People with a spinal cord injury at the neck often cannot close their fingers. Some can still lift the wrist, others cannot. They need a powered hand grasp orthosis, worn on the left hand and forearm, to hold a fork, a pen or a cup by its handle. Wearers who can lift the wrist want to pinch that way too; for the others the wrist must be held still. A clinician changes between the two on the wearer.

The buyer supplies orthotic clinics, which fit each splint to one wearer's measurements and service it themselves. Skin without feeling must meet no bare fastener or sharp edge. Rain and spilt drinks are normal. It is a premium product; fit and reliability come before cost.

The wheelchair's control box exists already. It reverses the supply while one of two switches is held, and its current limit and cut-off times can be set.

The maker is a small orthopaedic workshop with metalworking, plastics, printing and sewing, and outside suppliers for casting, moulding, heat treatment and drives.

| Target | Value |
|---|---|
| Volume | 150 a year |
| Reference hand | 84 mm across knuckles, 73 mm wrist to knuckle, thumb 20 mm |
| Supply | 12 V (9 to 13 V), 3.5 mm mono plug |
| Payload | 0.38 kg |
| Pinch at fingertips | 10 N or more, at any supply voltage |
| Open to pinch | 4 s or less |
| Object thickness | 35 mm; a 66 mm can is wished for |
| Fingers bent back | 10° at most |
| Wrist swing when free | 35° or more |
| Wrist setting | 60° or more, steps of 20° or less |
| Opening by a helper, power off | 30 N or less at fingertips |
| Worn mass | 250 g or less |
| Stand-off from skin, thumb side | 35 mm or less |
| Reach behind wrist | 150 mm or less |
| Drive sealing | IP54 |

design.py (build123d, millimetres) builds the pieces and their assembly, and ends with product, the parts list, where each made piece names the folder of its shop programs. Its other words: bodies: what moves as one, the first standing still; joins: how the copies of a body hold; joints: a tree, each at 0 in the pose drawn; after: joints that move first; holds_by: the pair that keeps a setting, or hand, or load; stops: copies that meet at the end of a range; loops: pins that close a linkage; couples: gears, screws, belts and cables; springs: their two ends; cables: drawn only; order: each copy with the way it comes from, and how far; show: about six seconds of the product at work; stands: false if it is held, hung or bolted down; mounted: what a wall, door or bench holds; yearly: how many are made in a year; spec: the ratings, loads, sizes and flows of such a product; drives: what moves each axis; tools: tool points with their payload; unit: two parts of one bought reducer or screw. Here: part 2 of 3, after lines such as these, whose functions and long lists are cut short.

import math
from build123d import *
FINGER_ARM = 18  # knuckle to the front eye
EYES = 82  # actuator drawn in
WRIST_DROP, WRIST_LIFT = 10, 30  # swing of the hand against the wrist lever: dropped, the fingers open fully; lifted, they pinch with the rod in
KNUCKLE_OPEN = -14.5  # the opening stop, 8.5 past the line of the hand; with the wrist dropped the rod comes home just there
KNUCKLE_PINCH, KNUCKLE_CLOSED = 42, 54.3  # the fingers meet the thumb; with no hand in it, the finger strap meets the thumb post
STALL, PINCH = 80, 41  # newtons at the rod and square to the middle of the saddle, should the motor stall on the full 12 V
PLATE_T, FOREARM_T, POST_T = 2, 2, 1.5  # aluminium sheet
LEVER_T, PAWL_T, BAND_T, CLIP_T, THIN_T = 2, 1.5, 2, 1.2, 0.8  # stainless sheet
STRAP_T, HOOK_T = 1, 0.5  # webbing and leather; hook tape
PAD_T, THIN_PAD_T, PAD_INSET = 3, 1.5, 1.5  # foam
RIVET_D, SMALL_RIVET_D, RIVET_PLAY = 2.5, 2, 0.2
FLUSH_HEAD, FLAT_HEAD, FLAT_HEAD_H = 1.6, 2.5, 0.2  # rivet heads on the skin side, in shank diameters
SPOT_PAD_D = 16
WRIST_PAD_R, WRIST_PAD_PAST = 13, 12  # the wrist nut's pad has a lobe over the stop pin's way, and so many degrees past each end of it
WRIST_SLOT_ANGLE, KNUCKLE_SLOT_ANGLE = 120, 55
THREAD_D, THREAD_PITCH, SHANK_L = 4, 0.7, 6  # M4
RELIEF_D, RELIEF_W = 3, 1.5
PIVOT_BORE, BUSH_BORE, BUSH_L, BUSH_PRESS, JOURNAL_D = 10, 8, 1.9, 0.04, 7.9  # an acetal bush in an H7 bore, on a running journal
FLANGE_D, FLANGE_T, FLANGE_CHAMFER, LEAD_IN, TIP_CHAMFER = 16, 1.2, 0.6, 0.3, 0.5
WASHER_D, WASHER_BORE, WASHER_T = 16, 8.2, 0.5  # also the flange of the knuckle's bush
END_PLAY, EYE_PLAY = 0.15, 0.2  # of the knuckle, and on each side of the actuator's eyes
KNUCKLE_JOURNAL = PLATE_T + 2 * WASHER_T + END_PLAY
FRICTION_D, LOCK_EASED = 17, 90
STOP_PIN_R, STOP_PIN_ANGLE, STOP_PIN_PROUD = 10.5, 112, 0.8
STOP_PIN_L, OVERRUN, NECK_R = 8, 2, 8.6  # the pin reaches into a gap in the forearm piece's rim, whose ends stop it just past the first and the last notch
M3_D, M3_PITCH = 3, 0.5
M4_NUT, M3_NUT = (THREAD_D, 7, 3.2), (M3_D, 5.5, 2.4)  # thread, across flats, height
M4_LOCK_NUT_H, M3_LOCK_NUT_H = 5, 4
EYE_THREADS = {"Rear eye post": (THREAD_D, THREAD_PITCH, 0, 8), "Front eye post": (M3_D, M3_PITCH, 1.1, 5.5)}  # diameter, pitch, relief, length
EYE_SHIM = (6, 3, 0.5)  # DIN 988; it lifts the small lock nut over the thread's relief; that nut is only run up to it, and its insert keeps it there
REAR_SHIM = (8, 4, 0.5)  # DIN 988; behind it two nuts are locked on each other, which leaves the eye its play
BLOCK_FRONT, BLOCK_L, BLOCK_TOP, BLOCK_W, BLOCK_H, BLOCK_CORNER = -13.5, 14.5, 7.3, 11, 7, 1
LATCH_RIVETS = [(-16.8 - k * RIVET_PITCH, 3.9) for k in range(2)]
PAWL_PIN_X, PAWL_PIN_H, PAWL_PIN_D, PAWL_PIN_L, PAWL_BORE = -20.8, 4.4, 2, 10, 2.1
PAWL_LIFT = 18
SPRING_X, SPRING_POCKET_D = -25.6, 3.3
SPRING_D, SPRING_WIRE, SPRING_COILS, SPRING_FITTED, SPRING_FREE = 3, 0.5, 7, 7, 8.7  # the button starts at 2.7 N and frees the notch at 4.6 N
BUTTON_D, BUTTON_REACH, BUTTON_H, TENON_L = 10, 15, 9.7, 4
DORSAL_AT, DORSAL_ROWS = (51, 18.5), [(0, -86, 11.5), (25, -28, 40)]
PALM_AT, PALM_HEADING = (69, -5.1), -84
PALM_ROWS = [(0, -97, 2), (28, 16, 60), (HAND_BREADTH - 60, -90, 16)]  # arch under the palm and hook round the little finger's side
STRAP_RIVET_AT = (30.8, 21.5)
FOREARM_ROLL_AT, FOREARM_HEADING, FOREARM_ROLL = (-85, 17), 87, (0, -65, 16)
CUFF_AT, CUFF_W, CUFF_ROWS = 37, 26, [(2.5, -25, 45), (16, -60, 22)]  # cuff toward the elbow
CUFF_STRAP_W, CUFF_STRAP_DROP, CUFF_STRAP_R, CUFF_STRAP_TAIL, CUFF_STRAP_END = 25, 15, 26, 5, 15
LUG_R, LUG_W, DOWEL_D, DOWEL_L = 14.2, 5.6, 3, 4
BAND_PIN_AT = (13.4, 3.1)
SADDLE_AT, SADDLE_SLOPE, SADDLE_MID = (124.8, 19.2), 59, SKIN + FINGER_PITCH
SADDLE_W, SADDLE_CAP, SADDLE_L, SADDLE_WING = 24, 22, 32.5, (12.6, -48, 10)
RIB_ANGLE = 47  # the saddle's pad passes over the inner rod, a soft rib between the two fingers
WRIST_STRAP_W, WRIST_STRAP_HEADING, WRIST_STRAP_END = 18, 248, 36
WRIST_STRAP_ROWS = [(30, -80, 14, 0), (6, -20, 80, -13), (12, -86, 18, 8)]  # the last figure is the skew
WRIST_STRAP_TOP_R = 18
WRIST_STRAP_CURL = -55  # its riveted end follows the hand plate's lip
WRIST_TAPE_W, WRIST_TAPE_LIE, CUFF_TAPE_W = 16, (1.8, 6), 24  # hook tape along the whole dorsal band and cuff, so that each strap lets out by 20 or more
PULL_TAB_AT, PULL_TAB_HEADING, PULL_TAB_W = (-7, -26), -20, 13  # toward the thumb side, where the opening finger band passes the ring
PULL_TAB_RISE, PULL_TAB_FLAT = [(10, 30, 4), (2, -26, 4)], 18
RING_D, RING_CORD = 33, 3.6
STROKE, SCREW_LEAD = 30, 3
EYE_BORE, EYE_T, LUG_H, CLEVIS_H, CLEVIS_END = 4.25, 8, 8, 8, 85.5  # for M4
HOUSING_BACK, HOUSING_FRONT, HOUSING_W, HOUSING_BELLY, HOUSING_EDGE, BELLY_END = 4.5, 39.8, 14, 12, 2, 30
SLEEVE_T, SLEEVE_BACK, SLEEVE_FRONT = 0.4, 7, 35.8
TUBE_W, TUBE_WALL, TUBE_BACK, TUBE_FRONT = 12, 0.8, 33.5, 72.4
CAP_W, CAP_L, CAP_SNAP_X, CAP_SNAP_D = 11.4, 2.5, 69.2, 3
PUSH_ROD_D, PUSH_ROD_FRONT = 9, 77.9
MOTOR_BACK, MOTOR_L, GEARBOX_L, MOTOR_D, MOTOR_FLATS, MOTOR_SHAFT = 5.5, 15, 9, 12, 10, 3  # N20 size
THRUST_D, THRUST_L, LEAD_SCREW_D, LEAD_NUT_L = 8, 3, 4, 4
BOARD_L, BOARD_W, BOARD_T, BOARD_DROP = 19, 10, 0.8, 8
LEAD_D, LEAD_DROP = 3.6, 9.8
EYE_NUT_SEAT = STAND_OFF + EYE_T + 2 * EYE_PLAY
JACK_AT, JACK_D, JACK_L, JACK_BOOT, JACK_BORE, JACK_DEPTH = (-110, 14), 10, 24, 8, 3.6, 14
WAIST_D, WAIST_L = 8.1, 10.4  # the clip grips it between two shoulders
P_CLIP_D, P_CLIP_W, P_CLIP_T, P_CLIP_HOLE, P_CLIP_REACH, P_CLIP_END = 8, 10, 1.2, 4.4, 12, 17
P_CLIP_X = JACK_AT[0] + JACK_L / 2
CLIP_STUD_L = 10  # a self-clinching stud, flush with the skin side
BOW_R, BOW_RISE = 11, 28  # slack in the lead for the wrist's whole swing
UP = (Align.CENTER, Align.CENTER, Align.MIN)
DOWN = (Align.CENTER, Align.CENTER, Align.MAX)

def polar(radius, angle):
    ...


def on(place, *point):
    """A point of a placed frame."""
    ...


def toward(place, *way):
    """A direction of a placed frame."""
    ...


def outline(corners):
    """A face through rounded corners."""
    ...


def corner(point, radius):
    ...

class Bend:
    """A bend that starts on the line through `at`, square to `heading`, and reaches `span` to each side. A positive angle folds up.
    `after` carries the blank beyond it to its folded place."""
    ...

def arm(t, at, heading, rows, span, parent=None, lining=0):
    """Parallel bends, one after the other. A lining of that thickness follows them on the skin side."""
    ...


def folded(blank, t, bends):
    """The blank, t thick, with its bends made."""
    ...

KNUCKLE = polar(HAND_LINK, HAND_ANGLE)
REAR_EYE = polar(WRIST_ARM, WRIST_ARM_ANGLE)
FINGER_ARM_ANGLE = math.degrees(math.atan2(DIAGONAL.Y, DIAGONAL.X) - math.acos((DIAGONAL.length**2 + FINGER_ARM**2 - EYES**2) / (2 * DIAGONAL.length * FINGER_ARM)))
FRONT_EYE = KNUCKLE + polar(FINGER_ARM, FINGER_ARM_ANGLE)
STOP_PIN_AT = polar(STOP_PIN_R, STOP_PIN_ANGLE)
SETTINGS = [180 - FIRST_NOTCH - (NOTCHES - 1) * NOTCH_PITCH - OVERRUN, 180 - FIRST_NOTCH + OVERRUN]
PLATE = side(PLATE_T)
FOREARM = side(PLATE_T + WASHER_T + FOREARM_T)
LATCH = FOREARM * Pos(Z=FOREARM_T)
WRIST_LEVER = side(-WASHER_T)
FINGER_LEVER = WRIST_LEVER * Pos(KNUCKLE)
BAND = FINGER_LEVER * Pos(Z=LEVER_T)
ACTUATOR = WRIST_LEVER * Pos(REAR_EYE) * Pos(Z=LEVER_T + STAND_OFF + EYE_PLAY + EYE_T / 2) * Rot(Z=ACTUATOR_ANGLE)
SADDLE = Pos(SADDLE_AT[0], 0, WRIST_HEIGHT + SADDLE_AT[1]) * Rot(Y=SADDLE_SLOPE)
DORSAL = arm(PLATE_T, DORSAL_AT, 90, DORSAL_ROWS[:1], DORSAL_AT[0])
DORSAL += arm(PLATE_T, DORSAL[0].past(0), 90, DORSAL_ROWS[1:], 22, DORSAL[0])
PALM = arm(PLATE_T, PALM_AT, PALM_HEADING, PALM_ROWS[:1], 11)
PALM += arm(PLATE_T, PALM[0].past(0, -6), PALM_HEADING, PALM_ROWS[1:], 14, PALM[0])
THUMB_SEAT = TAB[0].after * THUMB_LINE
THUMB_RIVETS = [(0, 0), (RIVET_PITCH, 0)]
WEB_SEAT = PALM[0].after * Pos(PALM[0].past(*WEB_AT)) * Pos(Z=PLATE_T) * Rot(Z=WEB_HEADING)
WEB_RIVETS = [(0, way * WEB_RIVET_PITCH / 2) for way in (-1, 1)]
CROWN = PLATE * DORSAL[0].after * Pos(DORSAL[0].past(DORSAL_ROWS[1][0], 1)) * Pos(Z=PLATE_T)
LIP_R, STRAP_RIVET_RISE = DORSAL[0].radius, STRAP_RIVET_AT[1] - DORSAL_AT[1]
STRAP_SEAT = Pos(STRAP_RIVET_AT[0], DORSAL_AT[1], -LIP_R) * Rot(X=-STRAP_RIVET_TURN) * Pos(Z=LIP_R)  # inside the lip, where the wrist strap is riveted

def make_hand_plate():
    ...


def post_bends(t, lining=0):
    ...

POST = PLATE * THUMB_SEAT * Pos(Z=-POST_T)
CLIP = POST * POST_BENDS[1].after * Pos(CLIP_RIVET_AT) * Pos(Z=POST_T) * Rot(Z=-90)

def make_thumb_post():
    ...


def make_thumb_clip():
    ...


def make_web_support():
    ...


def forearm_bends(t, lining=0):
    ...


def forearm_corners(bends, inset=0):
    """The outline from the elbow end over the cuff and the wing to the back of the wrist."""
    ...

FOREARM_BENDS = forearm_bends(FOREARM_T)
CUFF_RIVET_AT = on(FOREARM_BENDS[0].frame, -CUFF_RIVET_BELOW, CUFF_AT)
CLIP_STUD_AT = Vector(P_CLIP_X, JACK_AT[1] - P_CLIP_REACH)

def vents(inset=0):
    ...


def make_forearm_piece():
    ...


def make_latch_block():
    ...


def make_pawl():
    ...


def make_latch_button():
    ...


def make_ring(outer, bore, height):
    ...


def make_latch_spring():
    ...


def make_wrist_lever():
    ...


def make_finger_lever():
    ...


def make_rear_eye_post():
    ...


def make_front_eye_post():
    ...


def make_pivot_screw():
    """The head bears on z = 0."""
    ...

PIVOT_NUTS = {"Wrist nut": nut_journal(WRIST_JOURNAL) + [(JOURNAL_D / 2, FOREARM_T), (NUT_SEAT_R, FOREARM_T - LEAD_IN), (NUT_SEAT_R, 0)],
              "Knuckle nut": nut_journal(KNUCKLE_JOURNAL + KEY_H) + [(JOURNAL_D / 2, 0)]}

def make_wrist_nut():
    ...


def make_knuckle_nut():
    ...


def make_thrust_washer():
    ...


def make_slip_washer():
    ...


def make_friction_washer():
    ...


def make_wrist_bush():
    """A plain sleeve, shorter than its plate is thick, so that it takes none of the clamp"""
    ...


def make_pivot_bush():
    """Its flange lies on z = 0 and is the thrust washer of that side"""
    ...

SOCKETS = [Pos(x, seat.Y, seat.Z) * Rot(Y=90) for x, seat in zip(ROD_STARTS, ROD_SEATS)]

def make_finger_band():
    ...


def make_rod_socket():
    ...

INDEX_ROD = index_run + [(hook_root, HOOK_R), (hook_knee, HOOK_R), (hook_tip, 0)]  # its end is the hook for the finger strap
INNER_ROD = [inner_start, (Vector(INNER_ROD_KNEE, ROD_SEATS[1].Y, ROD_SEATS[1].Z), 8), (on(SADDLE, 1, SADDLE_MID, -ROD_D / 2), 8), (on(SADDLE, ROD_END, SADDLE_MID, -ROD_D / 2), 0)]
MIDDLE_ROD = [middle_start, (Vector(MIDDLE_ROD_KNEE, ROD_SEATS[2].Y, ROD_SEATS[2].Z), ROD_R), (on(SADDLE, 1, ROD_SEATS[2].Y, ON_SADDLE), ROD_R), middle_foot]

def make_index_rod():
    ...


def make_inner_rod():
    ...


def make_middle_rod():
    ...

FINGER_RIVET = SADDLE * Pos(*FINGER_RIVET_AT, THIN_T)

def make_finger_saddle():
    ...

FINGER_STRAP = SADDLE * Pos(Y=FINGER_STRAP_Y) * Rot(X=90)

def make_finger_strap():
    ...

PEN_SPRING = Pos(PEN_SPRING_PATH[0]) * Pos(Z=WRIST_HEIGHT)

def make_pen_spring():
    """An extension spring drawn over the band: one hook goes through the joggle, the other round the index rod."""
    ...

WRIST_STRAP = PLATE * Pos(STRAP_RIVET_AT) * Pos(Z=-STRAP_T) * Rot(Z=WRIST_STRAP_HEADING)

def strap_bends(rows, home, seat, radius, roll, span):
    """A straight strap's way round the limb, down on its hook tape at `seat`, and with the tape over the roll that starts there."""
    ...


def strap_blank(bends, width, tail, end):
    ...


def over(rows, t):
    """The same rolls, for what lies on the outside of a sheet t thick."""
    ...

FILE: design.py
WRIST_TAPE = PLATE * DORSAL[0].after * Pos(DORSAL[0].past(0, 1)) * Pos(Z=PLATE_T) * Rot(Z=90)
WRIST_TAPE_BENDS = arm(HOOK_T, (0, 0), 0, over(DORSAL_ROWS[1:], PLATE_T), WRIST_STRAP_W)
CUFF_TAPE = FOREARM * FOREARM_BENDS[0].after * Pos(FOREARM_BENDS[0].past(0, CUFF_AT)) * Pos(Z=FOREARM_T) * Rot(Z=FOREARM_HEADING)
CUFF_TAPE_BENDS = arm(HOOK_T, (0, 0), 0, over(CUFF_ROWS, FOREARM_T), CUFF_STRAP_W)
DORSAL_END, CUFF_CROWN = (tape * bends[0].after * Pos(bends[0].past(0)) * Rot(Z=180) for tape, bends in ((WRIST_TAPE, WRIST_TAPE_BENDS), (CUFF_TAPE, CUFF_TAPE_BENDS)))
WRIST_STRAP_BENDS = strap_bends(WRIST_STRAP_ROWS, WRIST_STRAP, DORSAL_END, WRIST_STRAP_TOP_R, WRIST_TAPE_BENDS[0], 2 * WRIST_STRAP_W)
LIP_HEADING = DORSAL[0].heading - WRIST_STRAP_HEADING
WRIST_STRAP_TAIL = Bend(STRAP_T, polar(-STRAP_RIVET_RISE, LIP_HEADING), LIP_HEADING, WRIST_STRAP_CURL, LIP_R - STRAP_T, WRIST_STRAP_W)
CUFF_STRAP = LATCH * Pos(CUFF_RIVET_AT) * Rot(Z=FOREARM_HEADING + 180)
CUFF_STRAP_TOP_R = CUFF_TAPE_BENDS[1].radius + HOOK_T
CUFF_STRAP_SPAN = on(CUFF_CROWN, -CUFF_ROWS[1][0], 0).Y + CUFF_STRAP_TOP_R - CUFF_STRAP.position.Y - 2 * CUFF_STRAP_R
CUFF_STRAP_ROWS = [(CUFF_STRAP_DROP, -90, CUFF_STRAP_R, 0), (CUFF_STRAP_SPAN, -90, CUFF_STRAP_R, 0)]
CUFF_STRAP_BENDS = strap_bends(CUFF_STRAP_ROWS, CUFF_STRAP, CUFF_CROWN, CUFF_STRAP_TOP_R, CUFF_TAPE_BENDS[0], CUFF_STRAP_W)


def wrist_strap_blank():
    return strap_blank(WRIST_STRAP_BENDS, WRIST_STRAP_W, SPOT_PAD_D / 2, WRIST_STRAP_END)


def make_wrist_strap():
    with BuildPart() as strap:
        add(folded(wrist_strap_blank(), STRAP_T, [WRIST_STRAP_TAIL, *WRIST_STRAP_BENDS]))
        with Locations(WRIST_STRAP.inverse() * PLATE * STRAP_SEAT):
            Cylinder((RIVET_D + RIVET_PLAY) / 2, 4 * STRAP_T, mode=Mode.SUBTRACT)
    return strap.part


def forearm_strap_blank():
    return strap_blank(CUFF_STRAP_BENDS, CUFF_STRAP_W, CUFF_STRAP_TAIL, CUFF_STRAP_END)


def make_forearm_strap():
    with BuildPart() as strap:
        add(folded(forearm_strap_blank(), STRAP_T, CUFF_STRAP_BENDS))
    return strap.part


def tape_length(bends):
    return math.ceil(bends[-1].past(1).X)


def hook_tape(bends, width, left=0, skew=0):
    with BuildSketch() as blank:
        with Locations(Pos(0, left) * Rot(Z=skew) * Pos(X=tape_length(bends) / 2)):
            RectangleRounded(tape_length(bends), width, 3)
    with BuildPart() as tape:
        add(folded(blank.sketch, HOOK_T, bends))
    return tape.part


def make_wrist_tape():
    return hook_tape(WRIST_TAPE_BENDS, WRIST_TAPE_W, *WRIST_TAPE_LIE)


def make_cuff_tape():
    return hook_tape(CUFF_TAPE_BENDS, CUFF_TAPE_W)


PULL_TABS = [CROWN * Pos(*PULL_TAB_AT, HOOK_T + STRAP_T) * Rot(Z=PULL_TAB_HEADING),
             CUFF_STRAP * CUFF_STRAP_BENDS[-1].after * Pos(CUFF_STRAP_BENDS[-1].past(CUFF_STRAP_END / 2)) * Pos(Z=STRAP_T) * Rot(Z=90)]
LOOP_R = RING_CORD / 2
LOOP_FALL = (2 * LOOP_R - 0.1 - (2 * LOOP_R + STRAP_T) * (1 - math.sqrt(0.5))) / math.sqrt(0.5)
PULL_TAB_BENDS = arm(STRAP_T, (0, 0), 0, [*PULL_TAB_RISE, (PULL_TAB_FLAT, 180, LOOP_R), (2.5, 45, LOOP_R), (LOOP_FALL, -45, LOOP_R)], PULL_TAB_W)
RING_IN_TAB = PULL_TAB_BENDS[1].after * Pos(PULL_TAB_BENDS[1].past(PULL_TAB_FLAT - (RING_D - RING_CORD) / 2)) * Pos(Z=STRAP_T + LOOP_R)


def pull_tab_blank():
    length = PULL_TAB_BENDS[-1].past(5).X
    with BuildSketch() as blank:
        with Locations((length / 2, 0)):
            RectangleRounded(length, PULL_TAB_W, 3)
    return blank.sketch


def make_pull_tab():
    with BuildPart() as tab:
        add(folded(pull_tab_blank(), STRAP_T, PULL_TAB_BENDS))
    return tab.part


def make_pull_ring():
    with BuildPart() as ring:
        Torus((RING_D - RING_CORD) / 2, RING_CORD / 2)
    return ring.part


FOREARM_PAD_BENDS = forearm_bends(PAD_T, PAD_T)
DORSAL_PAD_BENDS = arm(PAD_T, DORSAL_AT, 90, DORSAL_ROWS, 22, lining=PAD_T)
PALM_PAD_BENDS = arm(THIN_PAD_T, PALM[0].past(0, -6), PALM_HEADING, PALM_ROWS[1:], 14, lining=THIN_PAD_T)
THUMB_PAD_BENDS = post_bends(THIN_PAD_T, THIN_PAD_T)
STRAP_PAD_BENDS = arm(THIN_PAD_T, (0, -STRAP_RIVET_RISE), DORSAL[0].heading, [(0, WRIST_STRAP_CURL, LIP_R - STRAP_T)], SPOT_PAD_D, lining=THIN_PAD_T)
SADDLE_PAD_BENDS = arm(THIN_PAD_T, (0, 0), 0, [(0, RIB_ANGLE, THIN_PAD_T), (THIN_PAD_T, -2 * RIB_ANGLE, THIN_PAD_T), (THIN_PAD_T, RIB_ANGLE, THIN_PAD_T)], SADDLE_L / 2)
RIB_FOOT = on(SADDLE_PAD_BENDS[-1].after, SADDLE_PAD_BENDS[-1].past(0)).X / 2
SADDLE_PAD = SADDLE * Pos((SADDLE_L - PAD_INSET) / 2, SADDLE_MID - RIB_FOOT) * Rot(Z=90) * Rot(X=180)


def forearm_pad_blank():
    with BuildSketch() as blank:
        add(outline(forearm_corners(FOREARM_PAD_BENDS, PAD_INSET) + [(-27, 10.5, 4), (-11, 10, 3), (-11, -7.5, 3), (-40, -3, 60), (-80, -3.5, 200)]))
        add(vents(PAD_INSET), mode=Mode.SUBTRACT)
    return blank.sketch


def dorsal_pad_blank():
    roll, fall = DORSAL_PAD_BENDS
    with BuildSketch() as blank:
        add(outline([(43, 13, 10), (35, -3, 3), (62, -3, 4), (62, 13, 3), (57, 16.5, 2), corner(roll.past(0, -5.5), 60), corner(fall.past(2.5, -0.5), 7), corner(fall.past(2.5, 16.5), 7)]))
    return blank.sketch


def palm_pad_blank():
    arch, hook = PALM_PAD_BENDS
    with BuildSketch() as blank:
        start = 2 - PALM_ROWS[1][0]
        add(outline([corner(on(arch.frame, start, -1.5), 3), corner(on(arch.frame, -6, -1.8), 60), corner(hook.past(3.5, -10.5), 4.5), corner(hook.past(3.5, -0.5), 4.5),
                     corner(on(arch.frame, -6, 11.8), 60), corner(on(arch.frame, start, 12.5), 3)]))
    return blank.sketch


def thumb_pad_blank():
    upper, lower = THUMB_PAD_BENDS
    top, bottom = upper.past(0.3).Y, lower.past(5.6).Y
    with BuildSketch() as blank:
        add(outline([(-3.8, top, 3), (-2.8, -5.6, 9), (4.6, bottom, 7), (61.4, bottom, 7), (65, -4, 9), (53.5, top - 0.8, 17)]))
    return blank.sketch


def saddle_pad_blank():
    """Across the saddle from edge to edge; the rib covers the inner rod and the rivet's head"""
    start, end = RIB_FOOT - SADDLE_W / 2 + 0.5, SADDLE_PAD_BENDS[-1].past(SADDLE_W / 2 - RIB_FOOT - 0.5).X
    with BuildSketch() as blank:
        with Locations(((start + end) / 2, 0)):
            RectangleRounded(end - start, SADDLE_L - 3 * PAD_INSET, 4)
    return blank.sketch


def spot_pad_blank():
    """It covers a pivot's flange or a rivet's head"""
    with BuildSketch() as blank:
        Circle(SPOT_PAD_D / 2)
    return blank.sketch


def wrist_pad_blank():
    """It covers the wrist nut's flange and, with its lobe, the stop pin at every setting"""
    start, end = STOP_PIN_ANGLE + SETTINGS[0] - WRIST_PAD_PAST, STOP_PIN_ANGLE + SETTINGS[1] + WRIST_PAD_PAST
    with BuildSketch() as blank:
        Circle(WRIST_PAD_R)
        add(outline([(0, 0, 0)] + [corner(polar(2 * WRIST_PAD_R, angle), 0) for angle in (start, (start + end) / 2, end)]), mode=Mode.INTERSECT)
        Circle(SPOT_PAD_D / 2)
        fillet(blank.vertices().filter_by(lambda v: abs(Vector(v).length - WRIST_PAD_R) < 1e-4), 1.5)
    return blank.sketch


def pad(blank, t, bends):
    with BuildPart() as foam:
        add(folded(blank, t, bends))
    return foam.part


def make_forearm_pad():
    return pad(forearm_pad_blank(), PAD_T, FOREARM_PAD_BENDS)


def make_dorsal_pad():
    return pad(dorsal_pad_blank(), PAD_T, DORSAL_PAD_BENDS)


def make_palm_pad():
    return pad(palm_pad_blank(), THIN_PAD_T, PALM_PAD_BENDS)


def make_thumb_pad():
    return pad(thumb_pad_blank(), THIN_PAD_T, THUMB_PAD_BENDS)


def make_saddle_pad():
    return pad(saddle_pad_blank(), THIN_PAD_T, SADDLE_PAD_BENDS)


def make_strap_pad():
    """A spot of foam over the wrist strap's rivet, curled with the strap"""
    return pad(spot_pad_blank(), THIN_PAD_T, STRAP_PAD_BENDS)


def make_spot_pad():
    with BuildPart() as foam:
        extrude(spot_pad_blank(), amount=THIN_PAD_T)
    return foam.part


def make_wrist_pad():
    with BuildPart() as foam:
        extrude(wrist_pad_blank(), amount=THIN_PAD_T)
    return foam.part


# The bought actuator: motor, gearbox and lead screw lie in one line

GEARBOX_BACK = MOTOR_BACK + MOTOR_L
THRUST_BACK = GEARBOX_BACK + GEARBOX_L + 0.3
BOARD_X = GEARBOX_BACK + GEARBOX_L - BOARD_L / 2
TUBE_BORE = TUBE_W - 2 * TUBE_WALL
CAP_BACK = TUBE_BACK + LEAD_NUT_L + STROKE
PLUG_BACK = PUSH_ROD_FRONT - 5


def housing_body(grow=0):
    half, belly, back, edge = HOUSING_W / 2 + grow, HOUSING_BELLY + grow, HOUSING_BACK - grow, HOUSING_EDGE + grow
    with BuildPart() as body:
        with BuildSketch():
            add(outline([(back, half, edge + 0.4), (back, -belly, edge + 0.4), (BELLY_END + grow / 2, -belly, 5 + grow), (SLEEVE_FRONT - 1.5 + grow / 2, -half, 3 - grow),
                         (HOUSING_FRONT, -half, 0), (HOUSING_FRONT, half, 0)]))
        extrude(amount=half, both=True)
        fillet([e for e in body.edges().filter_by(Plane.XY) if e.center().X < HOUSING_FRONT - 0.1], edge)
    return body.part


def motor_section():
    with BuildSketch() as section:
        Circle(MOTOR_D / 2)
        Rectangle(MOTOR_D, MOTOR_FLATS, mode=Mode.INTERSECT)
    return section.sketch


def make_actuator_housing():
    with BuildPart() as housing:
        add(housing_body())
        fillet(housing.faces().sort_by(Axis.X)[-1].edges(), 0.5)
        with BuildSketch():
            SlotCenterPoint((HOUSING_BACK / 2, 0), (0, 0), LUG_H)
            Circle(EYE_BORE / 2, mode=Mode.SUBTRACT)
        extrude(amount=EYE_T / 2, both=True)
        with BuildSketch(Plane.YZ.offset(HOUSING_BACK - 1.2)):  # boss round the lead
            with Locations((-LEAD_DROP + 0.4, 0)):
                Circle(HOUSING_BELLY - LEAD_DROP + 0.3)
        extrude(amount=3)
        with BuildSketch(Plane.YZ.offset(MOTOR_BACK)):
            Rectangle(MOTOR_D, MOTOR_FLATS)
            with Locations((-MOTOR_D / 2, 0)):
                Rectangle(2 * (HOUSING_BELLY - 0.8) - MOTOR_D, BOARD_W - 2)
        extrude(amount=MOTOR_L + GEARBOX_L, mode=Mode.SUBTRACT)
        with Locations((BOARD_X, -BOARD_DROP)):
            Box(BOARD_L, BOARD_T, BOARD_W, mode=Mode.SUBTRACT)
        with BuildSketch(Plane.YZ.offset(THRUST_BACK)):
            Circle(THRUST_D / 2)
        extrude(amount=THRUST_L, mode=Mode.SUBTRACT)
        with BuildSketch(Plane.YZ.offset(GEARBOX_BACK)):
            Circle(THRUST_D / 2 - 1)
        extrude(amount=TUBE_BACK - GEARBOX_BACK, mode=Mode.SUBTRACT)
        with BuildSketch(Plane.YZ.offset(TUBE_BACK)):
            RectangleRounded(TUBE_W, TUBE_W, 1.2)
        extrude(amount=HOUSING_FRONT, mode=Mode.SUBTRACT)
        with BuildSketch(Plane.YZ):
            with Locations((-LEAD_DROP + 0.4, 0)):
                Circle(LEAD_D / 2)
        extrude(amount=MOTOR_BACK + 1, mode=Mode.SUBTRACT)
    return housing.part


def make_motor_sleeve():
    with BuildPart() as sleeve:
        add(housing_body(SLEEVE_T))
        add(housing_body(), mode=Mode.SUBTRACT)
        split(bisect_by=Plane.YZ.offset(SLEEVE_BACK))
        split(bisect_by=Plane.YZ.offset(SLEEVE_FRONT), keep=Keep.BOTTOM)
    return sleeve.part


def make_actuator_tube():
    with BuildPart() as tube:
        with BuildSketch(Plane.YZ.offset(TUBE_BACK)):
            RectangleRounded(TUBE_W, TUBE_W, 1.2)
            RectangleRounded(TUBE_BORE, TUBE_BORE, 0.5, mode=Mode.SUBTRACT)
        extrude(amount=TUBE_FRONT - TUBE_BACK)
        with Locations((CAP_SNAP_X, 0)):
            Cylinder(CAP_SNAP_D / 2, TUBE_W, mode=Mode.SUBTRACT)
    return tube.part


def make_actuator_cap():
    with BuildPart() as cap:
        with BuildSketch(Plane.YZ.offset(TUBE_FRONT)):
            RectangleRounded(CAP_W, CAP_W, 1.2)
        extrude(amount=CAP_L)
        chamfer(cap.faces().sort_by(Axis.X)[-1].edges(), 0.4)
        with BuildSketch(Plane.YZ.offset(CAP_BACK)):
            RectangleRounded(TUBE_BORE, TUBE_BORE, 0.5)
        extrude(amount=TUBE_FRONT - CAP_BACK)
        with Locations((CAP_SNAP_X, 0)):
            Cylinder(CAP_SNAP_D / 2, TUBE_W)
        with BuildSketch(Plane.YZ.offset(CAP_BACK)):
            Circle(PUSH_ROD_D / 2 + 0.05)
        extrude(amount=TUBE_FRONT, mode=Mode.SUBTRACT)
    return cap.part


def make_actuator_motor():
    with BuildPart() as motor:
        extrude(Plane.YZ.offset(MOTOR_BACK) * motor_section(), amount=MOTOR_L)
    return motor.part


def make_actuator_gearbox():  # three plates on two pillars, with the gear stacks between them
    with BuildPart() as gearbox:
        for x in (0, (GEARBOX_L - 0.8) / 2, GEARBOX_L - 0.8):
            with BuildSketch(Plane.YZ.offset(GEARBOX_BACK + x)):
                RectangleRounded(MOTOR_D, MOTOR_FLATS, 0.5)
            extrude(amount=0.8)
        with BuildSketch(Plane.YZ.offset(GEARBOX_BACK)):
            with Locations((-4.6, -3.6), (4.6, 3.6)):
                Circle(1)
            with Locations((-2.6, 1.6), (2.6, -1.6)):
                Circle(2.9)
        extrude(amount=GEARBOX_L)
        with BuildSketch(Plane.YZ.offset(GEARBOX_BACK + GEARBOX_L / 2)):
            Circle(MOTOR_SHAFT / 2 + 0.03)
        extrude(amount=GEARBOX_L, mode=Mode.SUBTRACT)
    return gearbox.part


def make_actuator_bearing():
    with BuildPart() as bearing:
        with BuildSketch(Plane.YZ.offset(THRUST_BACK)):
            Circle(THRUST_D / 2)
            Circle(MOTOR_SHAFT / 2 + 0.03, mode=Mode.SUBTRACT)
        extrude(amount=THRUST_L)
    return bearing.part


def make_actuator_board():  # it carries the two end switches and their diodes
    with BuildPart() as board:
        with Locations((BOARD_X, -BOARD_DROP)):
            Box(BOARD_L, BOARD_T, BOARD_W)
        with Locations((BOARD_X + 2, -BOARD_DROP - 1)):
            with GridLocations(9, 0, 2, 1):
                with Locations((0, 0, 2), (0, 0, -2)):
                    Box(4, 1.6, 2.4)
    return board.part


def make_actuator_screw():
    with BuildPart() as screw:
        with BuildSketch(Plane.YZ.offset(GEARBOX_BACK + GEARBOX_L / 2 + 0.05)):
            Circle(MOTOR_SHAFT / 2)
        extrude(amount=GEARBOX_L)
        with BuildSketch(Plane.YZ.offset(THRUST_BACK + THRUST_L + 0.05)):
            Circle(LEAD_SCREW_D / 2)
        extrude(amount=STROKE + 2 * LEAD_NUT_L)
        with BuildSketch(Plane.YZ.offset(THRUST_BACK - 0.25)):  # collar behind the bearing
            Circle(LEAD_SCREW_D / 2 + 0.5)
        extrude(amount=0.2)
    return screw.part


def make_actuator_nut():
    with BuildPart() as nut:
        with BuildSketch(Plane.YZ.offset(TUBE_BACK)):
            RectangleRounded(TUBE_BORE - 0.15, TUBE_BORE - 0.15, 0.8)
        extrude(amount=LEAD_NUT_L)
        with BuildSketch(Plane.YZ.offset(TUBE_BACK)):
            Circle(PUSH_ROD_D / 2 - 1)
        extrude(amount=2 * LEAD_NUT_L)
        with BuildSketch(Plane.YZ.offset(TUBE_BACK)):
            Circle(LEAD_SCREW_D / 2 + 0.04)
        extrude(amount=2 * LEAD_NUT_L, mode=Mode.SUBTRACT)
    return nut.part


def make_actuator_rod():
    with BuildPart() as push_rod:
        with BuildSketch(Plane.YZ.offset(TUBE_BACK + LEAD_NUT_L)):
            Circle(PUSH_ROD_D / 2)
            Circle(PUSH_ROD_D / 2 - 1, mode=Mode.SUBTRACT)
        extrude(amount=PUSH_ROD_FRONT - TUBE_BACK - LEAD_NUT_L)
    return push_rod.part


def make_actuator_clevis():
    with BuildPart() as clevis:
        with BuildSketch():
            add(outline([(PUSH_ROD_FRONT, -CLEVIS_H / 2, 0), (CLEVIS_END, -CLEVIS_H / 2, 3), (CLEVIS_END, CLEVIS_H / 2, 3), (PUSH_ROD_FRONT, CLEVIS_H / 2, 0)]))
            with Locations((EYES, 0)):
                Circle(EYE_BORE / 2, mode=Mode.SUBTRACT)
        extrude(amount=EYE_T / 2, both=True)
        with BuildSketch(Plane.YZ.offset(PLUG_BACK)):
            Circle(PUSH_ROD_D / 2 - 1)
        extrude(amount=PUSH_ROD_FRONT - PLUG_BACK)
    return clevis.part


# Other bought parts


def make_jack():  # its mouth is at the origin
    with BuildPart() as jack:
        with BuildSketch():
            Polygon((0, JACK_BORE / 2), (0, JACK_D / 2 - 0.6), (0.6, JACK_D / 2), (JACK_L, JACK_D / 2), (JACK_L + JACK_BOOT, LEAD_D / 2 + 0.6), (JACK_L + JACK_BOOT, LEAD_D / 2),
                    (JACK_L, LEAD_D / 2), (JACK_L, 0), (JACK_DEPTH, 0), (JACK_DEPTH, JACK_BORE / 2), align=None)
            with Locations((JACK_L / 2, JACK_D / 2)):
                Rectangle(WAIST_L, JACK_D - WAIST_D, mode=Mode.SUBTRACT)
        revolve(axis=Axis.X)
    return jack.part


def make_p_clip():
    loop, knee = (P_CLIP_D + P_CLIP_T) / 2, 1 + P_CLIP_T / 2
    axis, upper = P_CLIP_D / 2 + P_CLIP_T, 1.5 * P_CLIP_T + 0.02
    fall = math.degrees(math.asin((axis - upper - knee) / (loop + knee)))
    knee_x = polar(loop + knee, fall).X
    with BuildPart() as clip:
        with BuildLine(Plane.XZ) as path:
            Line((P_CLIP_END, P_CLIP_T / 2), (0, P_CLIP_T / 2))
            CenterArc((0, axis), loop, -90, -270 - fall)
            CenterArc((knee_x, upper + knee), knee, 180 - fall, 90 + fall)
            Line((knee_x, upper), (P_CLIP_END, upper))
        with BuildSketch(Plane((P_CLIP_END, 0, P_CLIP_T / 2), x_dir=(0, 1, 0), z_dir=(-1, 0, 0))):
            Rectangle(P_CLIP_W, P_CLIP_T)
        sweep(path=path.line)
        with Locations((P_CLIP_REACH, 0)):
            Cylinder(P_CLIP_HOLE / 2, P_CLIP_D, mode=Mode.SUBTRACT)
        fillet(clip.edges().filter_by(Axis.Z).group_by(Axis.X)[-1], 0.4 * P_CLIP_W)
    return clip.part


def make_rivet(d, grip, head, tail):
    """A solid rivet as set, from z = 0 to -grip. Each end is "round", "flat", or "flush" in a countersink."""
    with BuildPart() as rivet:
        Cylinder(d / 2, grip, align=DOWN)
        for kind, end in ((head, Plane.XZ), (tail, Plane((0, 0, -grip), x_dir=(1, 0, 0), z_dir=(0, 1, 0)))):
            with BuildSketch(end):
                if kind == "round":
                    with BuildLine():
                        TangentArc((0, 0.6 * d), (0.875 * d, 0), tangent=(1, 0))
                        Polyline((0.875 * d, 0), (0, 0), (0, 0.6 * d))
                    make_face()
                elif kind == "flat":
                    Rectangle(FLAT_HEAD * d / 2, FLAT_HEAD_H * d, align=Align.MIN)
                else:
                    Polygon((0, 0), (0, -FLUSH_HEAD * d / 2), (FLUSH_HEAD * d / 2, 0), align=None)
            revolve(axis=Axis.Z)
    return rivet.part


def make_dowel(d, length):
    with BuildPart() as dowel:
        Cylinder(d / 2, length, align=UP)
        chamfer(dowel.edges().filter_by(GeomType.CIRCLE), d / 10)
    return dowel.part


def make_clinch_stud(d, length):
    """Its head is pressed flush into the sheet, whose far face is z = 0."""
    with BuildPart() as stud:
        Cylinder(d / 2, length, align=UP)
        chamfer(stud.edges().sort_by(Axis.Z)[-1], 0.12 * d)
    return stud.part


def make_nut(thread, flats, height):
    """ISO 4032."""
    with BuildPart() as nut:
        with BuildSketch(Plane.XZ):
            Polygon((thread / 2, 0), (flats / 2, 0), (flats / 2 + 1, 0.75), (flats / 2 + 1, height - 0.75), (flats / 2, height), (thread / 2, height), align=None)
        revolve(axis=Axis.Z)
        with BuildSketch():
            RegularPolygon(flats / 2, 6, major_radius=False)
        extrude(amount=height, mode=Mode.INTERSECT)
    return nut.part


def make_lock_nut(thread, flats, height, overall):
    """ISO 10511."""
    with BuildPart() as nut:
        add(make_nut(thread, flats, height))
        with Locations((0, 0, height)):
            Cone(flats / 2 - 0.2, flats / 2 - 0.7, overall - height, align=UP)
        Cylinder(thread / 2, overall, align=UP, mode=Mode.SUBTRACT)
    return nut.part


STRAP_WASHER, SMALL_WASHER = (6, 2.7, 0.5), (5, 2.2, 0.3)  # ISO 7089 M2.5 and M2
# Diameter, grip, outer end, end on the skin side. No head stands bare there: it is flush or flat under a pad
RIVETS = {"Latch rivet": (RIVET_D, BLOCK_H + FOREARM_T, "round", "flush"), "Forearm strap rivet": (RIVET_D, FOREARM_T + STRAP_T + STRAP_WASHER[2], "round", "flush"),
          "Thumb rivet": (RIVET_D, PLATE_T + POST_T, "round", "flush"), "Web rivet": (RIVET_D, PLATE_T + CLIP_T, "round", "flush"),
          "Clip rivet": (SMALL_RIVET_D, POST_T + CLIP_T, "flush", "flush"), "Wrist strap rivet": (RIVET_D, PLATE_T + STRAP_T, "round", "flat"),
          "Finger strap rivet": (SMALL_RIVET_D, THIN_T + STRAP_T + SMALL_WASHER[2], "round", "flat")}
PAWL = LATCH * Pos(PAWL_PIN_X, PAWL_T / 2) * Rot(X=90)
JACK = LATCH * Pos(JACK_AT) * Pos(Z=P_CLIP_D / 2 + P_CLIP_T)
EYE_SEATS = [WRIST_LEVER * Pos(at) * Pos(Z=LEVER_T) for at in (REAR_EYE, FRONT_EYE)]
KNUCKLE_NUT = FINGER_LEVER * Pos(Z=-KNUCKLE_JOURNAL) * Rot(Z=FINGER_ARM_ANGLE)

FRICTION_SEATS = [LATCH, PLATE * Pos(Z=PLATE_T)]

if __name__ == "__main__":
    rivet = {name: make_rivet(*size) for name, size in RIVETS.items()}
    pivot_screw, friction_washer = make_pivot_screw(), make_friction_washer()
    pull_tab, pull_ring, dowel, rod_socket, eye_nut = make_pull_tab(), make_pull_ring(), make_dowel(DOWEL_D, DOWEL_L), make_rod_socket(), make_nut(*M4_NUT)
    assembly = Compound(children=[
        FOREARM * make_forearm_piece(),  # Forearm piece-1
        FOREARM * Pos(Z=-PAD_T) * make_forearm_pad(),  # Forearm pad-1
        CUFF_STRAP * make_forearm_strap(),  # Forearm strap-1
        CUFF_STRAP * Pos(Z=STRAP_T) * make_ring(*STRAP_WASHER),  # Strap washer-1
        CUFF_STRAP * Pos(Z=STRAP_T + STRAP_WASHER[2]) * rivet["Forearm strap rivet"],  # Forearm strap rivet-1
        CUFF_TAPE * make_cuff_tape(),  # Cuff tape-1
        LATCH * make_latch_block(),  # Latch block-1
        *[LATCH * Pos(*at, BLOCK_H) * rivet["Latch rivet"] for at in LATCH_RIVETS],  # Latch rivet
        LATCH * Pos(PAWL_PIN_X, BLOCK_TOP - (BLOCK_W - PAWL_PIN_L) / 2, PAWL_PIN_H) * Rot(X=90) * make_dowel(PAWL_PIN_D, PAWL_PIN_L),  # Pawl pin-1
        LATCH * Pos(X=SPRING_X) * make_latch_spring(),  # Latch spring-1
        PAWL * make_pawl(),  # Pawl-1
        LATCH * Pos(PAWL_PIN_X - BUTTON_REACH, 0, BUTTON_H) * make_latch_button(),  # Latch button-1
        JACK * make_jack(),  # Jack-1
        LATCH * Pos(P_CLIP_X, JACK_AT[1]) * Rot(Z=-90) * make_p_clip(),  # Jack clip-1
        FOREARM * Pos(CLIP_STUD_AT) * make_clinch_stud(THREAD_D, CLIP_STUD_L),  # Clip stud-1
        LATCH * Pos(CLIP_STUD_AT) * Pos(Z=2 * P_CLIP_T) * make_lock_nut(*M4_NUT, M4_LOCK_NUT_H),  # Lock nut-1
        WRIST_LEVER * make_wrist_lever(),  # Wrist lever-1
        FOREARM * make_wrist_nut(),  # Wrist nut-1
        WRIST_LEVER * Pos(Z=LEVER_T) * make_slip_washer(),  # Slip washer-1
        WRIST_LEVER * Pos(Z=LEVER_T + WASHER_T) * Rot(Z=WRIST_SLOT_ANGLE) * pivot_screw,  # Pivot screw-1
        WRIST_LEVER * Pos(STOP_PIN_AT) * Pos(Z=LEVER_T + STOP_PIN_PROUD - STOP_PIN_L) * make_dowel(DOWEL_D, STOP_PIN_L),  # Stop pin-1
        *[seat * friction_washer for seat in FRICTION_SEATS],  # Friction washer
        PLATE * Pos(Z=(PLATE_T + BUSH_L) / 2) * make_wrist_bush(),  # Wrist bush-1
        PLATE * Pos(KNUCKLE) * Pos(Z=-WASHER_T - END_PLAY) * make_thrust_washer(),  # Thrust washer-1
        PLATE * Pos(KNUCKLE) * Pos(Z=PLATE_T) * make_pivot_bush(),  # Pivot bush-1
        FOREARM * Pos(Z=-FLANGE_T - THIN_PAD_T) * make_wrist_pad(),  # Wrist pad-1
        KNUCKLE_NUT * Pos(Z=-FLANGE_T - THIN_PAD_T) * make_spot_pad(),  # Spot pad-1
        PLATE * make_hand_plate(),  # Hand plate-1
        POST * make_thumb_post(),  # Thumb post-1
        *[PLATE * THUMB_SEAT * Pos(*at, PLATE_T) * rivet["Thumb rivet"] for at in THUMB_RIVETS],  # Thumb rivet
        CLIP * make_thumb_clip(),  # Thumb clip-1
        CLIP * Pos(Z=CLIP_T) * rivet["Clip rivet"],  # Clip rivet-1
        PLATE * WEB_SEAT * make_web_support(),  # Web support-1
        *[PLATE * WEB_SEAT * Pos(*at, CLIP_T) * rivet["Web rivet"] for at in WEB_RIVETS],  # Web rivet
        PLATE * Pos(Z=-PAD_T) * make_dorsal_pad(),  # Dorsal pad-1
        PLATE * PALM[0].after * Pos(Z=-THIN_PAD_T) * make_palm_pad(),  # Palm pad-1
        POST * Pos(Z=-THIN_PAD_T) * make_thumb_pad(),  # Thumb pad-1
        WRIST_STRAP * make_wrist_strap(),  # Wrist strap-1
        PLATE * STRAP_SEAT * Pos(Z=PLATE_T) * rivet["Wrist strap rivet"],  # Wrist strap rivet-1
        PLATE * Pos(STRAP_RIVET_AT) * Pos(Z=-STRAP_T - THIN_PAD_T) * make_strap_pad(),  # Strap pad-1
        WRIST_TAPE * make_wrist_tape(),  # Wrist tape-1
        *[place * pull_tab for place in PULL_TABS],  # Pull tab
        *[place * RING_IN_TAB * pull_ring for place in PULL_TABS],  # Pull ring
        FINGER_LEVER * make_finger_lever(),  # Finger lever-1
        KNUCKLE_NUT * make_knuckle_nut(),  # Knuckle nut-1
        BAND * Rot(Z=KNUCKLE_SLOT_ANGLE) * pivot_screw,  # Pivot screw-2
        *[FINGER_LEVER * Pos(at) * dowel for at in (polar(-LUG_R, FINGER_ARM_ANGLE), BAND_PIN_AT)],  # Lever pin
        BAND * make_finger_band(),  # Finger band-1
        *[place * rod_socket for place in SOCKETS],  # Rod socket
        Pos(INDEX_ROD[0][0]) * make_index_rod(),  # Index rod-1
        Pos(INNER_ROD[0][0]) * make_inner_rod(),  # Inner rod-1
        Pos(MIDDLE_ROD[0][0]) * make_middle_rod(),  # Middle rod-1
        SADDLE * make_finger_saddle(),  # Finger saddle-1
        SADDLE_PAD * make_saddle_pad(),  # Saddle pad-1
        FINGER_STRAP * make_finger_strap(),  # Finger strap-1
        FINGER_RIVET * Pos(Z=STRAP_T) * make_ring(*SMALL_WASHER),  # Finger strap washer-1
        FINGER_RIVET * Pos(Z=STRAP_T + SMALL_WASHER[2]) * rivet["Finger strap rivet"],  # Finger strap rivet-1
        PEN_SPRING * make_pen_spring(),  # Pen spring-1
        EYE_SEATS[0] * make_rear_eye_post(),  # Rear eye post-1
        EYE_SEATS[1] * make_front_eye_post(),  # Front eye post-1
        EYE_SEATS[0] * Pos(Z=EYE_NUT_SEAT) * make_ring(*REAR_SHIM),  # Shim-1
        *[EYE_SEATS[0] * Pos(Z=EYE_NUT_SEAT + REAR_SHIM[2] + k * M4_NUT[2]) * Rot(Z=30) * eye_nut for k in range(2)],  # Eye nut
        EYE_SEATS[1] * Pos(Z=EYE_NUT_SEAT) * make_ring(*EYE_SHIM),  # Eye shim-1
        EYE_SEATS[1] * Pos(Z=EYE_NUT_SEAT + EYE_SHIM[2]) * Rot(Z=30) * make_lock_nut(*M3_NUT, M3_LOCK_NUT_H),  # Eye lock nut-1
        ACTUATOR * make_actuator_housing(),  # Actuator housing-1
        ACTUATOR * make_motor_sleeve(),  # Motor sleeve-1
        ACTUATOR * make_actuator_tube(),  # Actuator tube-1
        ACTUATOR * make_actuator_cap(),  # Actuator cap-1
        ACTUATOR * make_actuator_motor(),  # Actuator motor-1
        ACTUATOR * make_actuator_gearbox(),  # Actuator gearbox-1
        ACTUATOR * make_actuator_bearing(),  # Actuator bearing-1
        ACTUATOR * make_actuator_board(),  # Actuator board-1
        ACTUATOR * make_actuator_screw(),  # Actuator screw-1
        ACTUATOR * make_actuator_nut(),  # Actuator nut-1
        ACTUATOR * make_actuator_rod(),  # Actuator rod-1
        ACTUATOR * make_actuator_clevis(),  # Actuator clevis-1
    ])

ALUMINIUM = {"material": "aluminium 5052-H32", "finish": "polished aluminium"}
STAINLESS = {"material": "stainless steel 304", "finish": "stainless steel"}
SPRING_TEMPER = {"material": "stainless spring steel 301", "finish": "stainless steel"}
MILLED = {"material": "aluminium 6061-T6", "finish": "aluminium"}
TURNED = {"material": "stainless steel 303", "finish": "stainless steel"}
WEBBING = {"material": "fabric", "finish": "#85705f fabric"}  # loop-faced: each strap's free end closes on a hook tape
LEATHER = {"material": "leather", "finish": "#8a6646 leather"}
ACETAL = {"material": "acetal (POM)", "finish": "white plastic"}
PHENOLIC = {"material": "phenolic laminate", "finish": "#6b4a2b plastic"}
FOAM = {"material": "foam", "finish": "#c9a888 foam"}
MADE = {**dict.fromkeys(["Forearm piece", "Hand plate", "Thumb post"], ALUMINIUM),
        **dict.fromkeys(["Finger lever", "Latch button", "Rear eye post", "Front eye post", "Thumb clip", "Web support", "Finger band", "Finger saddle", "Rod socket"], STAINLESS),
        "Latch spring": STAINLESS,
        **dict.fromkeys(["Wrist lever", "Pawl", "Index rod", "Inner rod", "Middle rod"], SPRING_TEMPER), "Latch block": MILLED, **dict.fromkeys(["Pivot screw", "Wrist nut", "Knuckle nut"], TURNED),
        **dict.fromkeys(["Wrist strap", "Forearm strap"], WEBBING), **dict.fromkeys(["Finger strap", "Pull tab"], LEATHER),
        **dict.fromkeys(["Forearm pad", "Dorsal pad", "Palm pad", "Thumb pad", "Saddle pad", "Spot pad", "Wrist pad"], FOAM), **dict.fromkeys(["Thrust washer", "Pivot bush", "Wrist bush"], ACETAL),
        "Friction washer": PHENOLIC, "Slip washer": ACETAL, "Strap pad": FOAM}
pieces = {name: {"folder": name.lower().replace(" ", "_"), **kind} for name, kind in MADE.items()}
for name, (d, pitch, relief, length) in EYE_THREADS.items():
    pieces[name]["threads"] = [{"male": True, "d": d, "pitch": pitch, "from": [0, 0, EYE_NUT_SEAT + relief], "to": [0, 0, EYE_NUT_SEAT + length]}]
pieces["Rear eye post"]["set"] = True
pieces["Pivot screw"]["threads"] = [{"male": True, "d": THREAD_D, "pitch": THREAD_PITCH, "from": [0, 0, -RELIEF_W], "to": [0, 0, -SHANK_L]}]
for name, journal in PIVOT_NUTS.items():
    pieces[name]["threads"] = [{"male": False, "d": THREAD_D, "pitch": THREAD_PITCH, "from": [0, 0, journal[0][1]], "to": [0, 0, -FLANGE_T]}]

UNIT = "micro linear actuator with lead screw, 12 V 0.25 A, 210:1, 80 N, 6.5 mm/s, stroke 30, end switches, IP54"
UNIT_PARTS = {"housing": ("PA6-GF30", "black plastic", 5.5), "tube": ("aluminium", "aluminium", 3.6), "cap": ("acetal (POM)", "black plastic", 0.5), "motor": ("steel", "zinc steel", 8),
              "gearbox": ("brass", "brass", 5), "bearing": ("steel", "steel", 0.7), "board": ("FR4", "green plastic", 0.6), "screw": ("stainless steel", "steel", 4.2),
              "nut": ("acetal (POM)", "white plastic", 0.7), "rod": ("aluminium", "aluminium", 2.7), "clevis": ("PA6-GF30", "black plastic", 0.7)}
pieces |= {f"Actuator {part}": {"bought": UNIT, "material": material, "finish": finish, "grams": grams} for part, (material, finish, grams) in UNIT_PARTS.items()}
pieces |= {name: {"bought": f"solid rivet {d:g} for a grip of {grip:g}, ISO 1051, stainless, set {head} outside and {tail} inside",
                  "material": "stainless steel", "finish": "stainless steel", "set": True} for name, (d, grip, head, tail) in RIVETS.items()}
pieces |= {
    "Motor sleeve": {"bought": "heat-shrink sleeve 24 x 30, black", "material": "rubber", "finish": "black rubber", "grams": 0.9, "flexible": True},
    "Eye nut": {"bought": f"ISO4032 M{THREAD_D}", "finish": "stainless steel"},
    "Eye lock nut": {"bought": f"ISO10511 M{M3_D}", "finish": "stainless steel"},
    "Lock nut": {"bought": f"ISO10511 M{THREAD_D}", "finish": "stainless steel"},
    "Clip stud": {"bought": f"STUD M{THREAD_D}x{CLIP_STUD_L}", "finish": "stainless steel"},
    "Shim": {"bought": "shim ring 4 x 8 x 0.5, stainless, DIN 988", "material": "stainless steel", "finish": "stainless steel", "grams": 0.15},
    "Eye shim": {"bought": "shim ring 3 x 6 x 0.5, stainless, DIN 988", "material": "stainless steel", "finish": "stainless steel", "grams": 0.08},
    "Stop pin": {"bought": f"ISO2338 {DOWEL_D}x{STOP_PIN_L}", "finish": "stainless steel"},
    "Pawl pin": {"bought": f"ISO2338 {PAWL_PIN_D}x{PAWL_PIN_L}", "finish": "stainless steel"},
    "Lever pin": {"bought": f"ISO2338 {DOWEL_D}x{DOWEL_L}", "finish": "stainless steel"},
    "Strap washer": {"bought": "ISO7089 M2.5", "finish": "stainless steel"},
    "Finger strap washer": {"bought": "ISO7089 M2", "finish": "stainless steel"},
    "Pen spring": {"bought": "extension spring 0.5 x 4, 32 close coils, 16.5 long without its hooks, stainless", "material": "stainless spring steel 301", "finish": "stainless steel", "grams": 0.45, "flexible": True},
    **{name: {"bought": f"self-adhesive hook tape {width} x {tape_length(bends)}", "material": "fabric", "finish": "#a08c76 fabric", "grams": grams}
       for name, width, bends, grams in (("Wrist tape", WRIST_TAPE_W, WRIST_TAPE_BENDS, 0.2), ("Cuff tape", CUFF_TAPE_W, CUFF_TAPE_BENDS, 0.45))},
    "Pull ring": {"bought": "plastic ring 33 x 3.6", "material": "PA6", "finish": "#e6e2d8 plastic", "grams": 1.1},
    "Jack": {"bought": "3.5 mm mono line socket with a waisted grip, moulded on a two-core lead, 12 V 1 A", "material": "PVC", "finish": "#b4b0ae plastic", "grams": 3},
    "Jack clip": {"bought": "nylon P-clip 8 mm, 10 wide, M4, black", "material": "PA6", "finish": "black plastic", "grams": 0.75, "flexible": True},
}

OUT, IN = [0, -1, 0], [0, 1, 0]


def stroke_for(knuckle, wrist):
    """How far the rod is out with the fingers closed and the hand lifted by these angles."""
    return ((KNUCKLE + polar(FINGER_ARM, FINGER_ARM_ANGLE - knuckle)).rotate(Axis.Z, wrist) - REAR_EYE).length - EYES


GRIP_STROKE = round(stroke_for(KNUCKLE_CLOSED, -WRIST_DROP), 1)  # with the wrist down on its stop
DROPPED = {"wrist setting": 0, "wrist lock": LOCK_EASED, "wrist": -WRIST_DROP}
BOW_X = JACK_AT[0] + JACK_L + JACK_BOOT + 2 * BOW_R
ROD_WAY = toward(ACTUATOR, 1, 0, 0)
CASE = [f"Actuator {part}-1" for part in ("housing", "tube", "cap", "motor", "gearbox", "bearing", "board")]
OUTPUT = [f"Actuator {part}-1" for part in ("nut", "rod", "clevis")]
RODS = ["Index rod-1", "Inner rod-1", "Middle rod-1"]
ROD_SOCKETS = [f"Rod socket-{k + 1}" for k in range(len(RODS))]


def put(*copies, way=None, travel=12, **more):
    return {"put": list(copies), **({"from": list(way), "travel": travel} if way is not None else {}), **more}


def normal(place, way=1):
    return toward(place, 0, 0, way)


def pose(seconds, stroke=0, wrist=0, lock=0, setting=0, latch=0):
    return {"move": {"stroke": stroke, "wrist": wrist, "wrist lock": lock, "wrist setting": setting, "latch": latch}, "seconds": seconds}


product = {
    "name": "Powered grasp orthosis",
    "yearly": 150,
    "pieces": pieces,
    "bodies": {
        "forearm": ["Forearm piece-1"],
        "pawl": ["Pawl-1", "Latch button-1"],
        "wrist lever": ["Wrist lever-1", "Friction washer-2", "Slip washer-1", "Stop pin-1", "Rear eye post-1", "Shim-1", "Eye nut-1", "Eye nut-2"],
        "hand": ["Hand plate-1", "Wrist bush-1", "Pivot bush-1", "Thumb post-1", "Thumb rivet-1", "Thumb rivet-2", "Thumb clip-1", "Clip rivet-1",
                 "Web support-1", "Web rivet-1", "Web rivet-2", "Dorsal pad-1", "Palm pad-1", "Thumb pad-1", "Strap pad-1", "Wrist strap-1", "Wrist strap rivet-1", "Wrist tape-1", "Pull tab-1", "Pull ring-1"],
        "lock screw": ["Pivot screw-1"],
        "fingers": ["Finger lever-1", "Knuckle nut-1", "Pivot screw-2", "Spot pad-1", "Thrust washer-1", "Lever pin-1", "Lever pin-2", "Finger band-1", *ROD_SOCKETS, *RODS, "Finger saddle-1", "Saddle pad-1",
                    "Finger strap-1", "Finger strap washer-1", "Finger strap rivet-1", "Pen spring-1", "Front eye post-1", "Eye shim-1", "Eye lock nut-1"],
        "actuator": CASE + ["Motor sleeve-1"],
        "lead screw": ["Actuator screw-1"],
        "push rod": OUTPUT,
    },
    "joins": [
        # Silver-brazed by torch in a jig, then pickled and passivated
        ["Finger lever-1", "Finger band-1", "solder"], ["Front eye post-1", "Finger lever-1", "solder"],
        *[[socket, "Finger band-1", "solder"] for socket in ROD_SOCKETS], *[[wire, "Finger saddle-1", "solder"] for wire in RODS],
        # Soft-soldered at 230 C, so that the wire keeps its temper where it is bent hardest; the sockets' walls carry that moment
        *[[wire, socket, "solder"] for wire, socket in zip(RODS, ROD_SOCKETS)],
        # Soft-soldered on its tenon, so that the pawl keeps its temper; the shoulders carry the push
        ["Pawl-1", "Latch button-1", "solder"],
        ["Pawl pin-1", "Latch block-1", "press"], ["Lever pin-1", "Finger lever-1", "press"], ["Lever pin-2", "Finger lever-1", "press"],
        ["Stop pin-1", "Wrist lever-1", "press"], ["Wrist nut-1", "Forearm piece-1", "press"], ["Wrist bush-1", "Hand plate-1", "press"], ["Pivot bush-1", "Hand plate-1", "press"],
        ["Rear eye post-1", "Wrist lever-1", "stake"], ["Clip stud-1", "Forearm piece-1", "press"], ["Jack clip-1", "Jack-1", "clamp"],
        ["Forearm pad-1", "Forearm piece-1", "glue"], ["Dorsal pad-1", "Hand plate-1", "glue"], ["Palm pad-1", "Hand plate-1", "glue"], ["Thumb pad-1", "Thumb post-1", "glue"],
        ["Saddle pad-1", "Finger saddle-1", "glue"], ["Wrist pad-1", "Wrist nut-1", "glue"], ["Spot pad-1", "Knuckle nut-1", "glue"], ["Strap pad-1", "Wrist strap-1", "glue"],
        ["Cuff tape-1", "Forearm piece-1", "glue"], ["Wrist tape-1", "Hand plate-1", "glue"], ["Pull tab-1", "Wrist strap-1", "sew"], ["Pull tab-2", "Forearm strap-1", "sew"],
        # Removable thread-locker
        ["Pivot screw-2", "Knuckle nut-1", "glue"],
        ["Motor sleeve-1", "Actuator housing-1", "crimp"],  # shrunk on with hot air
        ["Pull tab-1", "Pull ring-1", "sew"], ["Pull tab-2", "Pull ring-2", "sew"],  # the tab is stitched to itself, and the ring hangs free in that loop
        ["Pen spring-1", "Finger band-1", "tie"],  # one end is hooked through the band, the other round the index rod
    ],
    "joints": [
        {"name": "latch", "type": "hinge", "on": "forearm", "moves": "pawl", "at": on(LATCH, PAWL_PIN_X, 0, PAWL_PIN_H), "axis": [0, 0, -1], "range": [0, PAWL_LIFT]},
        # The pawl holds it at five places, from -54 to 18; the notch is chosen with the wrist's screw eased
        {"name": "wrist setting", "type": "hinge", "on": "forearm", "moves": "wrist lever", "at": LATCH.position, "axis": OUT,
         "range": SETTINGS, "after": {"latch": PAWL_LIFT, "wrist lock": LOCK_EASED, "wrist": 0, "stroke": 0}, "holds_by": ["Pawl-1", "Wrist lever-1"]},
        # Turned from outside, on the wearer, with a screwdriver; its thread has a reusable locking coat, so that it stays where it is set.
        # Tight, as drawn, for a paralysed wrist, whose hand is first let down onto its drop stop: at 1.6 N m its head, which turns on the slip washer, clamps the hand plate between the two friction washers.
        # Eased a quarter turn, for a wearer who can lift the wrist: it then swings freely between its stops, and lifting it closes the fingers.
        {"name": "wrist lock", "type": "screw", "on": "forearm", "moves": "lock screw", "at": WRIST_LEVER.position, "axis": OUT, "pitch": THREAD_PITCH, "range": [0, LOCK_EASED]},
        {"name": "wrist", "type": "hinge", "on": "wrist lever", "moves": "hand", "at": PLATE.position, "axis": OUT, "range": [-WRIST_DROP, WRIST_LIFT],
         "after": {"wrist lock": LOCK_EASED, "wrist setting": 0, "stroke": 0}, "holds_by": ["Friction washer-2", "Hand plate-1"]},
        {"name": "knuckle", "type": "hinge", "on": "hand", "moves": "fingers", "at": on(PLATE, KNUCKLE), "axis": IN, "range": [KNUCKLE_OPEN, KNUCKLE_CLOSED], "after": DROPPED},
        {"name": "rear eye", "type": "hinge", "on": "wrist lever", "moves": "actuator", "at": ACTUATOR.position, "axis": OUT},
        # The actuator has 30 of stroke; closing ends before that, on the object, the thumb or the thumb post, where the controller's current limit stops the motor
        {"name": "stroke", "type": "slide", "on": "actuator", "moves": "push rod", "at": on(ACTUATOR, TUBE_FRONT, 0), "axis": ROD_WAY, "range": [0, GRIP_STROKE], "after": DROPPED},
        {"name": "lead screw", "type": "hinge", "on": "actuator", "moves": "lead screw", "at": on(ACTUATOR, THRUST_BACK + THRUST_L / 2, 0), "axis": ROD_WAY},
    ],
    "loops": [{"between": ["push rod", "fingers"], "at": on(ACTUATOR, EYES, 0), "axis": OUT}],
    "couples": [{"follows": "lead screw", "drive": "stroke", "ratio": -360 / SCREW_LEAD, "between": ["Actuator screw-1", "Actuator nut-1"], "unit": True}],
    "stops": [{"joint": "wrist", "at": at, "between": ["Stop pin-1", "Hand plate-1"]} for at in (-WRIST_DROP, WRIST_LIFT)]
    + [{"joint": "wrist setting", "at": at, "between": ["Stop pin-1", "Forearm piece-1"]} for at in SETTINGS]
    + [{"joint": "latch", "at": 0, "between": ["Pawl-1", "Latch block-1"]}, {"joint": "latch", "at": PAWL_LIFT, "between": ["Pawl-1", "Forearm piece-1"]}]
    + [{"joint": "knuckle", "at": KNUCKLE_OPEN, "between": ["Front eye post-1", "Hand plate-1"]}, {"joint": "knuckle", "at": KNUCKLE_CLOSED, "between": ["Finger strap-1", "Thumb post-1"]}],
    "springs": [{"copy": "Latch spring-1", "from": ["forearm", on(LATCH, SPRING_X, 0)], "to": ["pawl", on(LATCH, SPRING_X, 0, SPRING_FITTED)]}],
    "drives": [{"joint": "stroke", "by": ["Actuator housing-1", "Actuator rod-1"], "rated": 62, "peak": STALL, "speed": 6.5}],
    "tools": [{"on": "Finger saddle-1", "at": on(SADDLE, 26, SADDLE_MID, -16), "payload_kg": 0.38}],
    # One rail: 12 V (9 to 13 V), 0.25 A at stall, from the wheelchair's battery pack through the controller under the seat, a box of its own.
    # The cells, their protection and the fuse stay on the wheelchair.
    # The controller puts the 12 V on tip and sleeve of the jack in either polarity while one of its two momentary switches is held; letting go cuts the drive.
    # A grip ends wherever the object is, so the controller ends it. It limits the motor to 0.2 A (62 N at the rod, 1.07 N m at the knuckle, 18 to 32 N of pinch by its place and direction),
    # and switches off 1 s after the current passes 0.13 A, which every stall does: on 9 V, with its winding 40 K warm, the motor still draws 0.16 A.
    # Whatever the current, it also switches off after 6 s (the longest stroke takes 4.2 s on 9 V), and stays off until the switch is let go; it allows 20% duty at most
    # Without power the gearing holds 45 N, so 13 to 23 N at the fingertips prises a grip open; the finger strap also slips off its hook.
    # Motor: two-core 0.2 mm2 lead from the jack to the actuator's board, then through its end switches. There is no brake, encoder, sensor or fan.
    # The clip takes any pull on the jack; the bow in the lead lies free and straightens as the wrist drops
    "cables": [{"d": LEAD_D, "finish": "#a9a2a6 plastic", "through": [
        ["actuator", on(ACTUATOR, MOTOR_BACK + 4, 0.4 - LEAD_DROP), -ROD_WAY], ["actuator", on(ACTUATOR, HOUSING_BACK - 1.5, 0.4 - LEAD_DROP), -ROD_WAY],
        ["forearm", on(LATCH, -22, 12, 12), [-1, -0.15, -0.5]], ["forearm", on(LATCH, BOW_X + 2 * BOW_R, 8, 10), [-1, 0.15, 0]],
        ["forearm", on(LATCH, BOW_X + BOW_R, 8 + BOW_RISE / 2, 8), [0, 0.1, 1]], ["forearm", on(LATCH, BOW_X, 8 + BOW_RISE, 6), [-1, 0.1, 0]],
        ["forearm", on(LATCH, BOW_X - BOW_R, JACK_AT[1] + BOW_R + 1, 5.2), [0, 0, -1]],
        ["forearm", on(JACK, JACK_L + JACK_BOOT, 0), [-1, 0, 0]], ["forearm", on(JACK, JACK_L, 0), [-1, 0, 0]]]}],
    "order": [
        put("Forearm piece-1"), put("Clip stud-1", "Wrist nut-1", way=IN),
        {"group": "pawl", "steps": [put("Pawl-1"), put("Latch button-1", way=OUT)]},
        {"group": "latch", "steps": [put("Latch block-1"), put("@pawl", way=OUT), put("Pawl pin-1", way=[0, 0, 1]), put("Latch spring-1", way=IN)]},
        put("@latch", way=OUT), put("Latch rivet-1", "Latch rivet-2", way=OUT),
        {"group": "socket", "steps": [put("Jack-1"), put("Jack clip-1", in_place="opened")]},
        put("@socket", way=OUT), put("Lock nut-1", way=OUT),
        *[{"group": f"pull {k}", "steps": [put(f"Pull ring-{k}"), put(f"Pull tab-{k}", in_place="threaded")]} for k in (1, 2)],
        put("Cuff tape-1", way=normal(CUFF_CROWN), travel=25), put("Forearm strap-1", in_place="wound"), put("Strap washer-1", way=OUT), put("Forearm strap rivet-1", way=OUT),
        put("@pull 2", way=normal(PULL_TABS[1])),
